**Rotating rectifier for large brushless alternators**

**Who needs it and why**
- Builders and repairers of diesel-driven alternators of 800 to 2,500 kVA.
- It turns with the shaft and changes the exciter rotor's three-phase AC into DC for the main field, so the machine needs no brushes.

**Duty**
- 70 A DC continuously, at up to 250 V DC, in moving air of up to 50 °C.
- Runs at 1,500 or 1,800 rpm with engine vibration; survives the engine's 2,250 rpm overspeed.
- Survives field surges after load faults.
- At least 5.5 mm between phases, poles and earth, through air and along surfaces.

**Room and mass**
- Turns inside a 300 mm diameter and stands at most 70 mm off the exciter rotor.
- At most 1.6 kg.
- Goes round a 115 mm shaft whose ends are not accessible.

**What it mates with**
- A flat rotor face with eight M6 screws, equally spaced on a 195 mm circle. They come through 6.6 mm holes, reach in 9 mm and are tightened to 9 N m.
- Four 8 mm dowels on the same circle, 6 mm proud, 37° each way from the middle of each side. The middles lie midway between two screws.
- Six phase leads, two per phase, spread round the shaft, and two field leads side by side. All have lugs for M5 studs. Each stud needs 12 mm of free thread for lug and nut.
- The alternator builder supplies the loose M5 nuts.

**Service**
- One failed diode can be changed with the rectifier still on the rotor.

**Volume and cost**
- 2,000 sets a year.
- Factory cost at most €130 a set, with tooling spread over five years.

**Who makes it**
- A medium-sized electrical components firm with sheet metal, machining, plastics moulding, soldering and crimping. Outside suppliers cover castings, extrusions, pressings, plating and catalogue parts.

## Design

**What the duty asks**

1. **Current and voltage.** Each diode conducts a third of the time, so its lead carries 70/√3 = 40.4 A rms. A bridge gives 1.35 times the line voltage, so 250 V DC means 185 V rms and a 262 V peak. Two diodes always conduct: 2 × 1.1 V × 70 A = 154 W of heat.

2. **Spin.** At 2,250 rpm the acceleration is 55,500 m/s² per metre of radius. A 30 g diode 93.5 mm out pulls 156 N. I allow 200 N for it with its lead.

**Getting round a shaft with no free end**

3. **Two half rings, one per pole.** A closed ring cannot be fitted. Three phases do not divide between two halves, so halves carrying both poles would need extra plates and links. With one pole per half, each half has one live plate and three like diodes, and only the surge protector bridges them.

4. **Flat plates with upright diodes.** The 92.5 mm between shaft and housing would also take a drum with diodes pointing at the shaft. Spin would press them onto their seats, but they would have to be unscrewed from the shaft side. Upright diodes come out from the open side.

5. **Handed halves.** Two identical halves would put the field terminals at opposite joints. Mirrored halves bring them together, as the field leads need, and leave the other joint for the surge protector. This costs a second mould.

**Plates that are conductor and heat sink**

6. **Bare aluminium 5052-H32, 2.28 mm thick.** The narrowest section, between bore and notch across a diode hole, is 35 × 2.28 = 80 mm², so 70 A gives 0.9 A/mm². Copper plates of this size would add about 0.42 kg and bring the set to 1.8 kg, over the limit.

7. **Air on both faces.** The plate lies 16 mm above the base floor. The curved rib below stops 9 mm short of it, except for a post under the plate's end, so air can leave outward.

**Diodes that unscrew from above**

8. **Six bought stud diodes, 70 A and 1,200 V.** Three have the cathode on the stud and three the anode. Press-fit diodes would need a press to change. A nut under the plate would be hard to reach on the rotor, so each M6 stud screws into a brass insert moulded into the base.

9. **A conical washer between insert and plate.** Seat, plate, washer and insert clamp metal to metal. At 3 N m the clamp is about 3/(0.24 × 0.006) = 2,100 N. The washer keeps the seat pressed as the joint settles. The 11.1 mm stud passes 2.28 mm of plate and 1.8 mm of washer, leaving 7 mm in the insert.

**Terminals clear of the plates**

10. **Phase terminals raised to 35 mm.** Level with the plate, the 11.8 mm nut flange in its 20 mm notch would have only 4.1 mm of clearance. Raised, it has 7.9 mm.

11. **M5 bolts screwed up through brass sleeves.** Their heads sit in wells open to the rotor side. The lowest live head is 7.5 mm from the rotor. The phase lug lies directly on the diode lead's ring, so the stud only clamps.

**A base that locates, insulates and holds**

12. **Glass-filled polyester (BMC), compression moulded.** Milling these posts and ribs from laminate would waste most of each block. A thermoplastic would creep more beside hot plates. All brass seats either stand proud of the resin or lie flush with it, so clamping does not squeeze resin.

13. **Fixing to the rotor.** A half of 0.7 kg, centred about 67 mm out, pulls 2,600 N. Four M6 screws at 9 N m clamp 7,500 N each; at a friction of 0.15 they hold 4,500 N. The dowels alone would load the resin with 2,600/(2 × 8 × 6) = 27 MPa. One dowel hole is a slot pointing at the other, which takes up moulding scatter.

**Surges**

14. **One 385 V varistor across the poles.** It stays idle at the 262 V peak. A 100 Ω resistor there would burn 625 W continuously. It is supplied loose, since its lead can only be connected once both halves are on the rotor. Its M5 stud goes through the positive plate, and its lead to a bolt on the negative plate. The lead's joint is ordered 13.2 mm off the stud's axis: at 7.1 mm its collar would lie only 0.35 mm from the screw head, which is of the other pole.

**Making**

- Bases: two moulds, 1° draft except in the dowel holes, no undercuts.
- Plates: laser cut and deburred. I take a blanking die to pay from about 5,000 of a plate a year; we need 2,000 of each.
- Inserts and sleeves: turned from C360 brass, knurled and necked. The diode inserts and stud sleeves are tinned.
- Bought: diodes, varistor, bolts, nuts, washers, ring terminals and wire. Diode leads are 6 mm² PTFE flex with rings good for 48 A.

**Assembly**

1. Load the brass parts and mould the bases.
2. Screw in the terminal bolts with washers and thread lock; tighten the phase flange nuts.
3. Bolt the varistor terminal to the negative plate.
4. Lay a conical washer on each diode insert, hollow side up, and lower the plates.
5. Paste the diode seats and screw the diodes in at 3 N m.
6. Place the crimped rings on the phase studs and solder the leads to the diodes.
7. Solder the varistor's lead, test, pair the halves by mass and pack.

**Check against the brief**

- 70 A at 250 V: leads carry 40.4 A, within the 48 A ring rating but just over the 39.5 A I would allow this wire in a closed housing, so they depend on the moving air. Heat is to be tested. I estimate diode seats 66 K over the air and junctions 18 K more, so 134 °C in 50 °C air, against a limit of 150 °C.
- Overspeed and vibration: to be tested, lead loops included. The positive plate and varistor together pull about 410 N. Three settled joints, estimated at 1,700 N each, hold about 770 N at a friction of 0.15. The three diodes load the same joints with 156 × (1 + 2 cos 52°) = 348 N more, which leaves next to no margin; the field nut's clamp on the plate has to be set and counted in.
- Surges: to be tested.
- Insulation distance (at least 5.5 mm): met between plates, terminals and rotor, but not surely at the fitted varistor. Centred, it lies 6.6 mm from the negative plate; with its stud 0.75 mm and each plate 0.5 mm off centre, 5.5 mm is left, before tolerances. Its 6.5 mm hole in the positive plate must be made closer. Met on the varistor's surface: from the collar of its lead joint to its screw head is 13.2 − 2.5 − 4.25 = 6.45 mm. Under that head only an insulating coat parts the poles; it is still to be tested, and must pass before release.
- Turning diameter (at most 300 mm): met, 265.5 mm over the terminal feet.
- Height (at most 70 mm): met, about 60 mm.
- Mass (at most 1.6 kg): met, 1.4 kg.
- Shaft (115 mm): met; the bore is 131 mm and each half goes on from the side.
- Rotor screws and dowels: met; threads are 9 mm deep for a reach of 9 mm, and dowel holes 7 mm for dowels 6 mm proud.
- Free thread (12 mm): met, 14 mm on phase studs above the ring and 22.7 mm on field studs.
- Diode change on the rotor: met; once its ring is lifted off the phase stud, the diode unscrews from above with its lead, and its washer stays in its recess.
- Cost at 2,000 sets a year: not costed, so the €130 isn't shown. Moulded bases, laser-cut plates and catalogue parts are chosen for it; parts, labour and tooling over 10,000 sets have to be priced before release.

Weak spots still open:

- A bare field stud is slender: 100 N at its tip, 25 mm above the sleeve, puts about 390 MPa in the thread core. The bolt must be ordered in class 8.8, which yields at 640 MPa.
- The varistor's small hub presses the plate with 112 MPa at 2.5 N m, before spin adds to it. The plate yields at 193 MPa, so that torque must not be exceeded, and spin's share is still to be worked out. Its nut also has to be held under the plate with a spanner.

design.py (build123d, millimetres) builds the pieces and their assembly, and ends with product, the parts list, where each made piece names the folder of its shop programs. Its other words: joins: how the copies of a body hold; order: each copy with the way it comes from, and how far; beside: lies by the product; part_of: the larger machine; yearly: how many are made in a year; spec: the ratings, loads, sizes and flows of such a product; tools: tool points with their payload; harnesses: wires and cables with their ends, holds and runs, cut to length.

FILE: design.py
"""Rotating rectifier of a brushless alternator: a six-diode bridge on two half rings, and its varistor."""
from math import acos, atan2, cos, degrees, radians, sin, tan
from types import SimpleNamespace

from build123d import *


AMPS = 70  # of the bridge
OVERSPEED_PULL, HALF_PULL = 200, 2600  # newtons outward at 2250 rpm: on a diode, the varistor or a stud with its lugs, and on a whole half

# The halves lie apart. Angles run from a half's middle toward its DC end.
POSITIVE, NEGATIVE = SIDES = (-1, 1)  # left, right
POLES = ("Positive", "Negative")
HALF_SHIFT, HALF_SPLAY = 18, 3
DIODE_R, DIODE_ANGLES = 93.5, (52, 0, -52)
AC_R, AC_ANGLES = 120, (60, 0, -60)
END_R, END_ANGLE = 98.5, 80.5  # DC stud at one end, varistor at the other
ROTOR_R, ROTOR_ANGLES = 97.5, (67.5, 22.5, -22.5, -67.5)  # 8 x M6 at 9 N m on PCD 195 of the exciter rotor
DOWEL_ANGLE, DOWEL_HOLE, DOWEL_SLOT, DOWEL_DEPTH = 37, 8.1, 9.5, 7  # two ISO 2338 8 m6 dowels of the rotor locate a half

# Base
DRAFT, EDGE_R, CORNER_R, BLEND_R = 1, 1.5, 3, 1.4
BASE_IN, BASE_OUT, BASE_END, FLOOR_H = 65.5, 121.5, 5, 10
RIB_T, RIB_TOP, RIB_EDGE, RIB_INSET = 4.5, 26, 1, 0.5
END_RIB_Y = (73, 119)  # only the DC end has this rib, so the bases are handed
SPOKE_TOP = 24
ARC_RIB_R, ARC_RIB_TOP, ARC_POST_SWEEP = 84, 17, 10  # low but for its varistor end, so that air is flung out under the plate
FOOT_R, FOOT_D, FOOT_H, BOSS_D, BOSS_H = 121.5, 22.5, 24, 18, 34.5
PROUD = 0.5  # of the brass over its boss, so that nuts and plate clamp no resin
AC_SEAT = BOSS_H + PROUD
DC_BOSS_D, HEAD_WELL_D = 20, 14  # room for an 8 mm socket
DIODE_BOSS_D, DIODE_WELL_D = 22, 11
INSERT_BOSS_D, INSERT_BOSS_H = 18, 19

# Heat sink plate
PLATE_IN, PLATE_OUT, PLATE_END, PLATE_T, PLATE_CORNER = 68, 122.5, 7, 2.28, 2
NOTCH_D, NOTCH_CORNER, END_HOLE, CROP_Y = 20, 1.2, 6.5, 115
DIODE_HOLE = 7  # ISO 273 coarse, for the scatter of moulded centres
PLATE_TOP = RIB_TOP + PLATE_T

# Brass parts, moulded in
INSERT_D, NECK_DEPTH, NECK_W, BRASS_CHAMFER = 11, 1, 2, 0.3
DIODE_INSERT_D, DIODE_INSERT_H = 14, 11
SLEEVE_H, RELIEF_D, RELIEF_DEPTH = 14, 5.5, 4  # the relief clears the thread's run-out under a bolt's head
INSERT_H, INSERT_THREAD, INSERT_PITCH, INSERT_DEPTH = 16, 6, 1, 9  # M6 x 1, ISO 261, full thread for a rotor screw
INSERT_TAPPED = INSERT_DEPTH + 2.5 * INSERT_PITCH  # with the tap's lead
INSERT_DRILLED = INSERT_TAPPED + 1.5 * INSERT_PITCH

# Stud diode, built like DO-5 but with a larger hexagon and can; heights from its seat
DIODE_AF, DIODE_HEX_H, WELD_D, WELD_W, WELD_H = 20, 4.5, 19, 1.6, 6
CAN_D, CAN_H, CAP_H = 15, 14, 17
STEM_D, STEM_H, TAG_W, TAG_T, TAG_FROM, TAG_H = 4.6, 21, 6.3, 1.6, 24, 31
EYE_D, EYE_H, SOLDER_H = 4, 27.5, 2
DIODE_THREAD, DIODE_PITCH, DIODE_STUD_L = 6, 1, 11.1  # the metric stud of DO-5

# Fasteners
M5, M5_PITCH, M5_AF, M5_HEAD_H, TIP_CHAMFER = 5, 0.8, 8, 3.5, 0.6
AC_STUD_L, DC_STUD_L, TERMINAL_L = 35, 40, 20  # M5 x 0.8, ISO 261, for lugs with a 5.3 hole
NUT_H, FLANGE_D, FLANGE_T = 5, 11.8, 1
WASHER_HOLE, WASHER_D, WASHER_T, CONICAL_D, CONICAL_T = 5.3, 10, 1, 11, 1.2  # under the bolts' heads

# Conical spring washer DIN 6796 M6, between each diode's insert and the plate
SPRING_HOLE, SPRING_D, SPRING_T, SPRING_H, SPRING_LAND = 6.4, 14, 1.5, 1.8, 0.6  # as fitted, 0.1 under its free height
SPRING_RECESS_D = 14.6  # keeps it in place while the plate goes on
SPRING_SEAT = RIB_TOP - SPRING_H

# Crimp ring terminals for an M5 stud: 48 A on the diode leads, 27 A on the varistor's
RING_HOLE, BARREL_BARE, CRIMP, WAIST = 5.3, 0.8, 0.2, 0.4
LARGE_RING = SimpleNamespace(wire="4-6", d=9.5, t=1, neck=8.3, barrel_d=5.6, barrel_l=6.2, sleeve_d=6.7, sleeve_l=13.5, grams=1.4)
SMALL_RING = SimpleNamespace(wire="1.5-2.5", d=9.5, t=0.8, neck=7.3, barrel_d=4, barrel_l=4.8, sleeve_d=4.9, sleeve_l=10.5, grams=0.8)

DISC_D, DISC_T, DISC_EDGE, HUB_H = 38, 6, 1, 4.5
COLLAR_D, COLLAR_H, COLLAR_AT = 5, 3.5, (-12, -5.5)  # over 5.5 clear of the screw's head, which is of the other pole
SCREW_L, PAN_D, PAN_H, PAN_EDGE, CROSS_D, CROSS_W, CROSS_DEPTH = 25, 8.5, 3, 2, 5, 1, 2.4
VARISTOR_STUD_L = SCREW_L - DISC_T - HUB_H
VARISTOR_AT, VARISTOR_HEADING = (23.5, -10.4), 20
FREE_RING_AT, FREE_RING_RISE = (-16, -26), 40

# Leads of each half, from its DC end: headings of tag and ring, free length, and points of the loop from the diode's seat
LEADS = [
    (-45, -56, 39, [(9, -6, 26), (17, -2, 19)]),
    (-45, -42, 37, [(7, -7, 27), (4, -17, 20)]),
    (160, 118, 31, [(-8, 3, 26), (-15, -1, 19)]),
    (20, -58, 43, [(10, 3, 29), (18, -1, 24), (19, 2, 16)]),
    (110, 142, 37, [(-4, 10, 27), (-2, 20, 19)]),
    (-145, 145, 36, [(-10, -6, 27), (-20, -11, 20)]),
]
VARISTOR_LEAD_L, VARISTOR_LEAD_LEAN, VARISTOR_LEAD_VIA = 35, 35, [(2, -9, 27), (-11, -8, 24)]

UP = (Align.CENTER, Align.CENTER, Align.MIN)
DOWN = (Align.CENTER, Align.CENTER, Align.MAX)
OVER = Rot(X=180)
SLOPE = tan(radians(DRAFT))


def polar(radius, *angles, z=0, side=NEGATIVE):
    """Points of a half, about the shaft's axis."""
    return [Vector(side * radius * cos(radians(a)), radius * sin(radians(a)), z) for a in angles]


def pin(d, height):
    """A cylinder with draft."""
    return Solid.make_cone(d / 2, d / 2 - height * SLOPE, height)


def boss(d, height, edge=EDGE_R):
    with BuildPart() as part:
        add(pin(d, height))
        fillet(part.edges().sort_by(Axis.Z)[-1], edge)
    return part.part


def rib(outline, top):
    """A wall that rises out of the floor."""
    with BuildPart() as part:
        extrude(Pos(Z=FLOOR_H / 2) * outline, top - FLOOR_H / 2, dir=(0, 0, 1))
        draft(part.faces().filter_by(Axis.Z, reverse=True), Plane.XY.offset(FLOOR_H), DRAFT)
        fillet(part.edges().group_by(Axis.Z)[-1], RIB_EDGE)
    return part.part


def hexagon(across_flats, height, both_ends=True):
    """A hexagon with its corners turned off at 30 degrees."""
    r, cut = 0.49 * across_flats, 0.11 * across_flats
    drop = cut * tan(radians(30))
    with BuildPart() as part:
        with BuildSketch():
            RegularPolygon(across_flats / 2, 6, major_radius=False)
        extrude(amount=height)
        with BuildSketch(Plane.XZ):
            Polygon((0, 0), (r, 0), (r + cut, drop * both_ends), (r + cut, height - drop), (r, height), (0, height), align=None)
        revolve(mode=Mode.INTERSECT)
    return part.part


def stud_seats(side):
    """Top faces of the stud sleeves."""
    return polar(AC_R, *AC_ANGLES, z=AC_SEAT, side=side) + polar(END_R, END_ANGLE, z=RIB_TOP, side=side)


def diode_seats(side):
    """Top faces of the diode inserts."""
    return polar(DIODE_R, *DIODE_ANGLES, z=SPRING_SEAT, side=side)


def rotor_seats(side):
    return polar(ROTOR_R, *ROTOR_ANGLES, side=side)


def dowel_holes(side):
    """A hole and a slot that points at it: both take the half's outward pull."""
    hole, slot = polar(ROTOR_R, DOWEL_ANGLE, -DOWEL_ANGLE, side=side)
    with BuildPart() as holes:
        with BuildSketch():
            with Locations(hole):
                Circle(DOWEL_HOLE / 2)
            with Locations(slot):
                SlotOverall(DOWEL_SLOT, DOWEL_HOLE, 90)
        extrude(amount=DOWEL_DEPTH)
    return holes.part


def base_body(side):
    """The base's outer form: floor, terminal bosses and ribs."""
    end_x = BASE_END + RIB_INSET + RIB_T / 2
    sweep = degrees(acos(end_x / ARC_RIB_R))
    spoke_l = DIODE_R - BASE_IN - RIB_INSET
    with BuildSketch() as arc_rib:
        with BuildLine(mode=Mode.PRIVATE):
            arc = CenterArc((0, 0), ARC_RIB_R, -sweep, 2 * sweep - 0.5)  # its far end stops inside the end rib
        SlotArc(arc, RIB_T)
    with BuildSketch() as arc_post:
        with BuildLine(mode=Mode.PRIVATE):
            arc = CenterArc((0, 0), ARC_RIB_R, -sweep, ARC_POST_SWEEP)
        SlotArc(arc, RIB_T)
    with BuildSketch() as end_rib, Locations((end_x, sum(END_RIB_Y) / 2)):
        SlotOverall(END_RIB_Y[1] - END_RIB_Y[0], RIB_T, 90)
    with BuildSketch() as spoke, Locations((DIODE_R - spoke_l / 2, 0)):
        SlotOverall(spoke_l, RIB_T)
    with BuildPart() as body:
        with BuildSketch() as floor:
            Circle(BASE_OUT)
            Circle(BASE_IN, mode=Mode.SUBTRACT)
            split(bisect_by=Plane.YZ.offset(BASE_END))
            fillet(floor.vertices().group_by(Axis.X)[0], CORNER_R)
        extrude(amount=FLOOR_H)
        draft(body.faces().filter_by(Axis.Z, reverse=True), Plane.XY, DRAFT)
        fillet(body.edges().group_by(Axis.Z)[-1], EDGE_R)
        with Locations(*[Rot(Z=a) * Pos(FOOT_R) for a in AC_ANGLES]):
            add(boss(FOOT_D, FOOT_H))
        fillet(body.edges(Select.NEW), BLEND_R)
        fillet(body.edges().group_by(Axis.Z)[0], EDGE_R)
        with Locations(polar(AC_R, *AC_ANGLES, z=FLOOR_H)):
            add(boss(BOSS_D, BOSS_H - FLOOR_H))
        add([rib(arc_rib.sketch, ARC_RIB_TOP), rib(arc_post.sketch, RIB_TOP), rib(end_rib.sketch, RIB_TOP)])
        with Locations(*[Rot(Z=a) for a in DIODE_ANGLES]):
            add(rib(spoke.sketch, SPOKE_TOP))
        with Locations(polar(DIODE_R, *DIODE_ANGLES, z=FLOOR_H)):
            add(boss(DIODE_BOSS_D, RIB_TOP - PROUD - FLOOR_H))
        with Locations(polar(DIODE_R, *DIODE_ANGLES, z=SPRING_SEAT)):
            Cone(SPRING_RECESS_D / 2, SPRING_RECESS_D / 2 + SPRING_H * SLOPE, SPRING_H, align=UP, mode=Mode.SUBTRACT)
        with Locations(polar(END_R, END_ANGLE, z=FLOOR_H)):
            add(boss(DC_BOSS_D, RIB_TOP - PROUD - FLOOR_H))
        with Locations(polar(ROTOR_R, *ROTOR_ANGLES, z=FLOOR_H)):
            add(boss(INSERT_BOSS_D, INSERT_BOSS_H - FLOOR_H))
    return body.part if side == NEGATIVE else body.part.mirror(Plane.YZ)


def base_inserts(side, bored=True):
    """The brass parts, as they lie in the finished base."""
    return [*[Pos(p) * OVER * make_diode_insert(bored) for p in diode_seats(side)],
            *[Pos(p) * make_rotor_insert(bored) for p in rotor_seats(side)],
            *[Pos(p) * Pos(Z=-SLEEVE_H) * make_stud_sleeve(bored) for p in stud_seats(side)]]


def make_base(side):
    """Wells are cored from the rotor's side: live heads and studs lie deep inside."""
    with BuildPart() as base:
        add(base_body(side))
        for seats, well_d, brass_h in (stud_seats(side), HEAD_WELL_D, SLEEVE_H), (diode_seats(side), DIODE_WELL_D, DIODE_INSERT_H):
            add([Pos(p.X, p.Y) * pin(well_d, p.Z - brass_h) for p in seats], mode=Mode.SUBTRACT)
        add(dowel_holes(side), mode=Mode.SUBTRACT)
        add(base_inserts(side, bored=False), mode=Mode.SUBTRACT)
    return base.part


def make_positive_base():
    return make_base(POSITIVE)


def make_negative_base():
    return make_base(NEGATIVE)


def make_plate(side):
    with BuildPart() as plate:
        with BuildSketch() as outline:
            Circle(PLATE_OUT)
            Circle(PLATE_IN, mode=Mode.SUBTRACT)
            split(bisect_by=Plane((side * PLATE_END, 0, 0), z_dir=(side, 0, 0)))
            fillet(outline.vertices().group_by(lambda v: round(abs(v.X)))[0], PLATE_CORNER)
            with Locations(polar(AC_R, *AC_ANGLES, side=side)):
                Circle(NOTCH_D / 2, mode=Mode.SUBTRACT)
            fillet([v for v in outline.vertices(Select.LAST) if Vector(v).length > AC_R], NOTCH_CORNER)
            if side == POSITIVE:  # its corner at the varistor end is cropped
                split(bisect_by=Plane((0, -CROP_Y, 0), z_dir=(0, 1, 0)))
                fillet(outline.vertices().group_by(Axis.Y)[0], NOTCH_CORNER)
        extrude(amount=PLATE_T)
        with Locations(polar(DIODE_R, *DIODE_ANGLES, side=side)):
            Hole(DIODE_HOLE / 2)
        with Locations(polar(END_R, END_ANGLE, -END_ANGLE, side=side)):
            Hole(END_HOLE / 2)
    return plate.part


def make_positive_plate():
    return make_plate(POSITIVE)


def make_negative_plate():
    return make_plate(NEGATIVE)


def anchor(d, height):
    """The outside of a brass part: knurled against turning and necked against pulling out."""
    with BuildPart() as part:
        Cylinder(d / 2, height, align=UP)  # the knurl is drawn plain
        with BuildSketch(Plane.XY.offset((height - NECK_W) / 2)):
            Circle(d / 2)
            Circle(d / 2 - NECK_DEPTH, mode=Mode.SUBTRACT)
        extrude(amount=NECK_W, mode=Mode.SUBTRACT)
    return part.part


def make_diode_insert(bored=True):
    """The diode screws into it from above and clamps plate and spring washer on its chamfered end, metal on metal."""
    with BuildPart() as insert:
        add(anchor(DIODE_INSERT_D, DIODE_INSERT_H))
        if bored:
            Hole(DIODE_THREAD / 2)
            chamfer(insert.edges().group_by(Axis.Z)[0].sort_by(SortBy.RADIUS)[0], BRASS_CHAMFER)
    return insert.part


def make_rotor_insert(bored=True):
    """Takes a screw from the exciter rotor; blind, to keep the resin out."""
    with BuildPart() as insert:
        add(anchor(INSERT_D, INSERT_H))
        if bored:
            major, core = INSERT_THREAD / 2, (INSERT_THREAD - INSERT_PITCH) / 2
            with BuildSketch(Plane.XZ):
                Polygon((0, 0), (major + BRASS_CHAMFER, 0), (major, BRASS_CHAMFER), (major, INSERT_TAPPED), (core, INSERT_TAPPED),
                        (core, INSERT_DRILLED), (0, INSERT_DRILLED + core / tan(radians(59))), align=None)
            revolve(mode=Mode.SUBTRACT)
    return insert.part


def make_stud_sleeve(bored=True):
    """A terminal's bolt is screwed up through it until its washer seats, so that no resin is clamped."""
    with BuildPart() as sleeve:
        add(anchor(INSERT_D, SLEEVE_H))
        if bored:
            with Locations(OVER):
                CounterBoreHole(M5 / 2, RELIEF_D / 2, RELIEF_DEPTH)
            chamfer(sleeve.edges().group_by(Axis.Z)[0].sort_by(SortBy.RADIUS)[0], BRASS_CHAMFER)
    return sleeve.part


def make_diode():
    """Stud, hexagon seat, weld ring and can."""
    with BuildPart() as diode:
        add(hexagon(DIODE_AF, DIODE_HEX_H, both_ends=False))
        with BuildSketch():
            Circle(WELD_D / 2)
            Circle(WELD_D / 2 - WELD_W, mode=Mode.SUBTRACT)
        extrude(amount=WELD_H)
        fillet(diode.edges().group_by(Axis.Z)[-1], WELD_W / 3)
        Cylinder(CAN_D / 2, CAN_H, align=UP)
        Cylinder(DIODE_THREAD / 2, DIODE_STUD_L, align=DOWN)
        chamfer(diode.edges().sort_by(Axis.Z)[0], TIP_CHAMFER)
    return diode.part


def make_diode_insulator():
    with BuildPart() as cap:
        with BuildSketch(Plane.XY.offset(CAN_H)):
            Circle(CAN_D / 2)
        extrude(amount=CAP_H - CAN_H)
        fillet(cap.edges().sort_by(Axis.Z)[-1], 1.5)
    return cap.part


def make_diode_tag():
    """A tube, pressed flat; solder fills its eye, and the lead leaves along x."""
    with BuildPart() as tag:
        with BuildSketch(Plane.XY.offset(STEM_H)):
            Circle(STEM_D / 2)
        with BuildSketch(Plane.XY.offset(TAG_FROM)) as flat:
            SlotOverall(TAG_W, TAG_T, 90)
        loft()
        extrude(flat.sketch, TAG_H - TAG_FROM)
        with Locations((0, 0, CAP_H)):
            Cylinder(STEM_D / 2, STEM_H - CAP_H, align=UP)
        with Locations(Location((0, 0, EYE_H), (0, -90, 0))):
            add(boss(EYE_D, SOLDER_H, 1))
    return tag.part


def make_bolt(length):
    """ISO 4017 M5."""
    with BuildPart() as bolt:
        add(hexagon(M5_AF, M5_HEAD_H))
        Cylinder(M5 / 2, length, align=DOWN)
        chamfer(bolt.edges().sort_by(Axis.Z)[0], TIP_CHAMFER)
    return bolt.part


def make_flange_nut():
    """DIN 6923 M5."""
    with BuildPart() as nut:
        add(hexagon(M5_AF, NUT_H, both_ends=False))
        Cylinder(FLANGE_D / 2, FLANGE_T, align=UP)
        with Locations((0, 0, FLANGE_T)):
            Cone(FLANGE_D / 2, M5 / 2, 1.5, align=UP)
        Hole(M5 / 2)
    return nut.part


def make_washer(d, thickness):
    """For M5. The conical one is pressed flat from a free height of 1.55."""
    with BuildPart() as washer:
        Cylinder(d / 2, thickness, align=UP)
        Hole(WASHER_HOLE / 2)
    return washer.part


def make_diode_washer():
    """Keeps the diode's seat pressed as the joint settles: its inner rim stands on the insert, its outer rim carries the plate."""
    inner, outer = SPRING_HOLE / 2, SPRING_D / 2
    with BuildPart() as washer:
        with BuildSketch(Plane.XZ):
            Polygon((inner, 0), (inner + SPRING_LAND, 0), (outer, SPRING_H - SPRING_T),
                    (outer, SPRING_H), (outer - SPRING_LAND, SPRING_H), (inner, SPRING_T), align=None)
        revolve()
    return washer.part


def barrel(size, along=0):
    """Where a ring terminal's sleeve begins; z runs along the wire."""
    return Location((size.neck + along, 0, size.barrel_d / 2), (0, 90, 0))


def make_ring_terminal(size):
    with BuildPart() as ring:
        with BuildSketch():
            Circle(size.d / 2)
            Rectangle(size.neck, 0.85 * size.barrel_d, align=(Align.MIN, Align.CENTER))
            Circle(RING_HOLE / 2, mode=Mode.SUBTRACT)
        extrude(amount=size.t)
        with BuildSketch(barrel(size, -BARREL_BARE)):
            Circle(size.barrel_d / 2)
            Circle(size.barrel_d / 2 - size.t, mode=Mode.SUBTRACT)
        extrude(amount=size.barrel_l)
    return ring.part


def make_sleeve(size):
    """Crimping leaves a waist behind the barrel."""
    bore, mouth, crimped = size.barrel_d / 2, size.sleeve_d / 2, size.sleeve_d / 2 - CRIMP
    before, waist, after = size.barrel_l - BARREL_BARE, size.barrel_l + 0.5, size.barrel_l + 2
    with BuildPart() as sleeve:
        with BuildSketch(Plane.XZ):
            Polygon((bore, 0), (crimped, 0), (crimped, before), (crimped - WAIST, waist), (mouth, after), (mouth, size.sleeve_l),
                    (bore, size.sleeve_l), (bore, after), (bore - WAIST, waist), (bore, before), align=None)
        revolve()
    return sleeve.part


def make_varistor():
    """Coated disc, with the lead's collar on one electrode and a hexagon hub on the other; the hub's seat is flat and bare."""
    with BuildPart() as disc:
        Cylinder(DISC_D / 2, DISC_T, align=UP)
        fillet(disc.edges().filter_by(GeomType.CIRCLE), DISC_EDGE)
        with BuildSketch():
            RegularPolygon(M5_AF / 2, 6, major_radius=False)
        extrude(amount=-HUB_H)
        with Locations((*COLLAR_AT, DISC_T)):
            add(boss(COLLAR_D, COLLAR_H, 0.5))
        Hole(M5 / 2)
    return disc.part


def make_varistor_stud():
    """A cross-recessed pan head screw through the disc; inside the unit it is insulated from the lead's electrode."""
    with BuildPart() as recess:
        with BuildSketch(Plane.XZ.offset(-CROSS_W / 2)):
            Polygon((0, PAN_H - CROSS_DEPTH), (CROSS_D / 2, PAN_H), (-CROSS_D / 2, PAN_H), align=None)
        extrude(amount=CROSS_W)
    with BuildPart() as stud:
        add(boss(PAN_D, PAN_H, PAN_EDGE))
        Cylinder(M5 / 2, SCREW_L, align=DOWN)
        chamfer(stud.edges().sort_by(Axis.Z)[0], TIP_CHAMFER)
        with PolarLocations(0, 2, angular_range=180):
            add(recess.part, mode=Mode.SUBTRACT)
    return stud.part


def half(side):
    return Location((side * HALF_SHIFT, 0, 0), (0, 0, side * HALF_SPLAY))


def places(radius, angles, z):
    return [half(side) * Pos(p) for side in SIDES for p in polar(radius, *angles, z=z, side=side)]


DIODES = places(DIODE_R, DIODE_ANGLES, PLATE_TOP)
AC_SLEEVES = places(AC_R, AC_ANGLES, AC_SEAT - SLEEVE_H)
DC_SLEEVES = places(END_R, [END_ANGLE], RIB_TOP - SLEEVE_H)
AC_NUTS = places(AC_R, AC_ANGLES, AC_SEAT)
VARISTOR_HOLE, TERMINAL = places(END_R, [-END_ANGLE], RIB_TOP)
TAGS = [Pos(at.position) * Rot(Z=lead[0]) for at, lead in zip(DIODES, LEADS)]
RINGS = [Pos(at.position) * Pos(Z=NUT_H) * Rot(Z=lead[1]) for at, lead in zip(AC_NUTS, LEADS)]
FREE_RING = Pos(*FREE_RING_AT, SMALL_RING.d / 2 * sin(radians(FREE_RING_RISE))) * Rot(Z=90) * Rot(Y=-FREE_RING_RISE)
LEAN = atan2((DISC_D - M5) / 2, HUB_H + VARISTOR_STUD_L)
VARISTOR_Z = (DISC_D / 2 - DISC_EDGE) * cos(LEAN) + DISC_EDGE * (1 - sin(LEAN))
VARISTOR = Pos(*VARISTOR_AT, VARISTOR_Z) * Rot(Z=VARISTOR_HEADING) * Rot(X=degrees(LEAN) - 90)

if __name__ == "__main__":
    diode, insulator, tag = make_diode(), make_diode_insulator(), make_diode_tag()
    diode_insert, insert, stud_sleeve = make_diode_insert(), make_rotor_insert(), make_stud_sleeve()
    washer, diode_washer, flange_nut = make_washer(WASHER_D, WASHER_T), make_diode_washer(), make_flange_nut()
    ac_stud, dc_stud = make_bolt(AC_STUD_L), make_bolt(DC_STUD_L)
    ring, sleeve = make_ring_terminal(LARGE_RING), make_sleeve(LARGE_RING)
    assembly = Compound(children=[
        half(POSITIVE) * make_positive_base(),  # Positive base-1
        half(NEGATIVE) * make_negative_base(),  # Negative base-1
        half(POSITIVE) * Pos(Z=RIB_TOP) * make_positive_plate(),  # Positive plate-1
        half(NEGATIVE) * Pos(Z=RIB_TOP) * make_negative_plate(),  # Negative plate-1
        *[at * insert for at in places(ROTOR_R, ROTOR_ANGLES, 0)],  # Rotor insert
        *[at * OVER * diode_insert for at in places(DIODE_R, DIODE_ANGLES, SPRING_SEAT)],  # Diode insert
        *[at * diode_washer for at in places(DIODE_R, DIODE_ANGLES, SPRING_SEAT)],  # Diode washer
        *[at * stud_sleeve for at in AC_SLEEVES + DC_SLEEVES],  # Stud sleeve
        *[at * Rot(Z=30) * diode for at in DIODES[:3]],  # Forward diode
        *[at * insulator for at in DIODES[:3]],  # Forward diode insulator
        *[at * tag for at in TAGS[:3]],  # Forward diode tag
        *[at * Rot(Z=30) * diode for at in DIODES[3:]],  # Reverse diode
        *[at * insulator for at in DIODES[3:]],  # Reverse diode insulator
        *[at * tag for at in TAGS[3:]],  # Reverse diode tag
        *[at * OVER * washer for at in AC_SLEEVES + DC_SLEEVES],  # Stud washer
        *[at * Pos(Z=-WASHER_T) * OVER * ac_stud for at in AC_SLEEVES],  # AC stud
        *[at * Pos(Z=-WASHER_T) * OVER * dc_stud for at in DC_SLEEVES],  # DC stud
        TERMINAL * OVER * make_washer(CONICAL_D, CONICAL_T),  # Spring washer-1
        TERMINAL * Pos(Z=-CONICAL_T) * OVER * make_bolt(TERMINAL_L),  # Terminal bolt-1
        *[at * flange_nut for at in AC_NUTS + [TERMINAL * Pos(Z=PLATE_T)]],  # Flange nut
        *[at * ring for at in RINGS[:3]],  # Red ring terminal
        *[at * barrel(LARGE_RING) * sleeve for at in RINGS[:3]],  # Red sleeve
        *[at * ring for at in RINGS[3:]],  # Blue ring terminal
        *[at * barrel(LARGE_RING) * sleeve for at in RINGS[3:]],  # Blue sleeve
        FREE_RING * make_ring_terminal(SMALL_RING),  # Varistor ring terminal-1
        FREE_RING * barrel(SMALL_RING) * make_sleeve(SMALL_RING),  # Varistor sleeve-1
        VARISTOR * make_varistor(),  # Varistor-1
        VARISTOR * Pos(Z=DISC_T) * make_varistor_stud(),  # Varistor stud-1
    ])


def copies(name, numbers):
    return [f"{name}-{n}" for n in numbers]


def wire_end(at, **words):
    """An end whose wire leaves along the z axis of a location."""
    return {"at": at.position, "out": at.z_axis.direction, **words}


def ring_end(at, size, ring, on):
    return wire_end(at * barrel(size, size.sleeve_l), by="ring M5", drawn=ring, on=on)


def lead(name, soldered, ring, run, net, *wire):
    return {"name": name, "ends": {"solder": soldered, "ring": ring}, "runs": [["solder", *run, "ring"]],
            "wires": [[net, "solder.1", "ring.1", *wire]]}


def diode_lead(i):
    kind, colour, sleeve = [("Forward", "red", "Red"), ("Reverse", "black", "Blue")][i // 3]
    n, phase, (*_, length, via) = i % 3 + 1, "UVW"[i % 3], LEADS[i]
    tag = wire_end(TAGS[i] * Location((TAG_T / 2, 0, EYE_H), (0, 90, 0)), on=f"{kind} diode tag-{n}", by="solder")
    ring = ring_end(RINGS[i], LARGE_RING, f"{sleeve} ring terminal-{n}", f"AC stud-{i + 1}")
    return lead(f"{kind} lead {phase}", tag, ring, [length, *[DIODES[i].position + p for p in via]],
                phase, f"6 mm2 {colour} PTFE flex", round(AMPS / 3 ** 0.5, 1))


def half_steps(k, pole, kind, colour):
    """The order in which the first (k = 0) or second half goes together."""
    three, phases = range(3 * k + 1, 3 * k + 4), (1, 2, 3)
    studs = [*three, 7 + k]
    down, up = {"from": [0, 0, 1], "travel": 60}, {"from": [0, 0, -1], "travel": 60}
    return [
        {"put": [*copies("Stud sleeve", studs), *copies("Diode insert", three), *copies("Rotor insert", range(4 * k + 1, 4 * k + 5))]},
        {"put": [f"{pole} base-1"], **down},
        {"put": copies("Stud washer", studs), **up},
        {"put": [*copies("AC stud", three), f"DC stud-{k + 1}"], **up},  # 5 N m, with thread lock, which isn't drawn
        {"put": copies("Flange nut", three), **down},
        {"put": copies("Diode washer", three), **down},  # hollow side up
        *([{"group": "plate", "steps": [{"put": ["Negative plate-1"]}, {"put": ["Spring washer-1"], **up},
                                        {"put": ["Terminal bolt-1"], **up}, {"put": ["Flange nut-7"], **down}]},
           {"put": ["@plate"], **down}] if k else [{"put": ["Positive plate-1"], **down}]),
        # screwed in at 3 N m, threads dry; each seat gets a film of thermal paste, which isn't drawn
        *[{"put": [f"{kind} diode{part}-{n}" for part in ("", " insulator", " tag")], **down} for n in phases],
        # each ring is crimped to its lead before it goes over the stud
        *[{"put": [f"{colour} ring terminal-{n}", f"{colour} sleeve-{n}"], **down} for n in phases],
    ]


def diode_unit(kind, stud):
    unit = {"bought": f"stud rectifier diode 70 A 1200 V, {stud} on the M6 stud"}
    thread = {"male": True, "d": DIODE_THREAD, "pitch": DIODE_PITCH, "from": [0, 0, 0], "to": [0, 0, -DIODE_STUD_L]}
    return {f"{kind} diode": {**unit, "material": "copper", "finish": "nickel", "grams": 27, "threads": [thread]},
            f"{kind} diode insulator": {**unit, "material": "ceramic Al2O3", "finish": "white plastic", "grams": 1.5},  # glazed
            f"{kind} diode tag": {**unit, "material": "copper", "finish": "nickel", "grams": 1.5}}


def ring_unit(name, size, colour):
    unit = {"bought": f"crimp ring terminal M5, {size.wire} mm2, {colour} nylon sleeve"}
    finish = {"red": "#c0142e plastic", "blue": "#0c40b4 plastic"}[colour]
    return {f"{name} ring terminal": {**unit, "material": "copper, tinned", "finish": "tin", "grams": size.grams},
            f"{name} sleeve": {**unit, "material": "PA6", "finish": finish, "grams": 0.1}}


VARISTOR_UNIT = "metal oxide varistor 385 V, epoxy coated, on an M5 stud, lead joint 13.2 mm off its axis"

product = {
    "name": "Alternator rotating rectifier",
    "yearly": 2000,
    "part_of": "brushless alternator",
    "pieces": {
        "Positive base": {"folder": "positive_base", "material": "BMC", "finish": "#c19a56 plastic"},
        "Negative base": {"folder": "negative_base", "material": "BMC", "finish": "#c19a56 plastic"},
        "Positive plate": {"folder": "positive_plate", "material": "aluminium 5052-H32", "finish": "aluminium"},
        "Negative plate": {"folder": "negative_plate", "material": "aluminium 5052-H32", "finish": "aluminium"},
        "Diode insert": {"folder": "diode_insert", "material": "brass C360", "finish": "tin",
                         "threads": [{"male": False, "d": DIODE_THREAD, "pitch": DIODE_PITCH, "from": [0, 0, 0], "to": [0, 0, DIODE_INSERT_H]}]},
        "Rotor insert": {"folder": "rotor_insert", "material": "brass C360", "finish": "brass",
                         "threads": [{"male": False, "d": INSERT_THREAD, "pitch": INSERT_PITCH, "from": [0, 0, 0], "to": [0, 0, INSERT_DEPTH]}]},
        "Stud sleeve": {"folder": "stud_sleeve", "material": "brass C360", "finish": "tin",
                        "threads": [{"male": False, "d": M5, "pitch": M5_PITCH, "from": [0, 0, RELIEF_DEPTH], "to": [0, 0, SLEEVE_H]}]},
        **diode_unit("Forward", "cathode"),
        **diode_unit("Reverse", "anode"),
        # stock sleeves of these sizes are yellow and blue; these colours are to order
        **ring_unit("Red", LARGE_RING, "red"),
        **ring_unit("Blue", LARGE_RING, "blue"),
        **ring_unit("Varistor", SMALL_RING, "red"),
        "Varistor": {"bought": VARISTOR_UNIT, "material": "ceramic ZnO varistor", "finish": "#14142e paint", "grams": 30},
        "Varistor stud": {"bought": VARISTOR_UNIT, "material": "steel", "finish": "nickel", "grams": 4,
                          "threads": [{"male": True, "d": M5, "pitch": M5_PITCH, "from": [0, 0, VARISTOR_STUD_L - SCREW_L], "to": [0, 0, -SCREW_L]}]},
        "AC stud": {"bought": f"ISO4017 M5x{AC_STUD_L}", "finish": "nickel"},
        "DC stud": {"bought": f"ISO4017 M5x{DC_STUD_L}", "finish": "nickel"},
        "Terminal bolt": {"bought": f"ISO4017 M5x{TERMINAL_L}", "finish": "zinc steel"},
        "Flange nut": {"bought": "serrated flange nut M5, class 8, zinc plated, DIN 6923", "material": "steel, class 8", "finish": "zinc steel",
                       "grams": 2.1, "threads": [{"male": False, "d": M5, "pitch": M5_PITCH, "from": [0, 0, 0], "to": [0, 0, NUT_H]}]},
        "Stud washer": {"bought": "ISO7089 M5", "finish": "zinc steel"},
        "Spring washer": {"bought": "conical spring washer M5, DIN 6796, 5.3 x 11 x 1.2", "material": "spring steel", "finish": "zinc steel", "grams": 0.7},
        "Diode washer": {"bought": "conical spring washer M6, DIN 6796, 6.4 x 14 x 1.5", "material": "spring steel", "finish": "zinc steel", "grams": 1.4},
    },
    # As sold, the six rings lie unclamped on the flange nuts, kept there by their leads. The top nuts, which clamp
    # them and the field lugs, belong to the alternator's own leads and aren't drawn
    "joins": [
        *[[f"Diode insert-{n + 1}", f"{POLES[n // 3]} base-1", "overmould"] for n in range(6)],
        *[[f"Rotor insert-{n + 1}", f"{POLES[n // 4]} base-1", "overmould"] for n in range(8)],
        *[[f"Stud sleeve-{n + 1}", f"{POLES[n // 3]} base-1", "overmould"] for n in range(6)],
        *[[f"Stud sleeve-{n + 7}", f"{POLES[n]} base-1", "overmould"] for n in range(2)],
    ],
    "order": [
        {"group": "positive half", "steps": half_steps(0, "Positive", "Forward", "Red")},
        {"group": "negative half", "steps": half_steps(1, "Negative", "Reverse", "Blue")},
        {"put": ["@positive half"]},
        {"put": ["@negative half"], "from": [1, 0, 0], "travel": 60},
        {"put": ["Varistor-1", "Varistor stud-1"], "from": [0, 0, 1], "travel": 80},
        {"put": ["Varistor ring terminal-1", "Varistor sleeve-1"], "from": [0, 0, 1], "travel": 80},
    ],
    "harnesses": [
        *[diode_lead(i) for i in range(6)],
        lead("Varistor lead", wire_end(VARISTOR * Pos(*COLLAR_AT, DISC_T + COLLAR_H) * Rot(Y=-VARISTOR_LEAD_LEAN), on="Varistor-1", by="solder"),
             ring_end(FREE_RING, SMALL_RING, "Varistor ring terminal-1", "Varistor ring terminal-1"),
             [VARISTOR_LEAD_L, *VARISTOR_LEAD_VIA], "SURGE", "AWG14 red silicone"),
    ],
    # In service it is screwed through the positive plate's free hole, at 2.5 N m, into the alternator's own nut, which
    # a spanner holds under the plate; then its ring goes on the terminal bolt
    "beside": ["Varistor-1", "Varistor stud-1"],
    "spec": {"volts": 250, "amps": AMPS, "hz": 150, "ka": 1.2, "watts_lost": 154, "cooling": "AF", "ip": 0, "grams": 1400, "rpm": 1800,
             "mates": [["Rotor insert-1", "M6"], ["Rotor insert-5", "M6"],
                       *[[stud, "stud M5"] for stud in ("AC stud-1", "AC stud-4", "DC stud-1", "DC stud-2", "Terminal bolt-1")]],
             "swap": {"pull": [0, 0, 1], "grip": "Positive base-1", "live": False, "tools": True},
             "loads": [*[{"on": f"{kind} diode-2", "newtons": OVERSPEED_PULL, "way": [side, 0, 0]} for kind, side in zip(("Forward", "Reverse"), SIDES)],
                       {"on": "AC stud-5", "newtons": OVERSPEED_PULL, "way": [1, 0, 0], "at": RINGS[4].position},
                       {"on": "Positive plate-1", "newtons": OVERSPEED_PULL, "way": [0, -1, 0],
                        "at": VARISTOR_HOLE.position + (0, 0, PLATE_T + HUB_H + DISC_T / 2)},
                       *[{"on": f"{pole} base-1", "newtons": HALF_PULL, "way": [side, 0, 0]} for pole, side in zip(POLES, SIDES)]]},
}
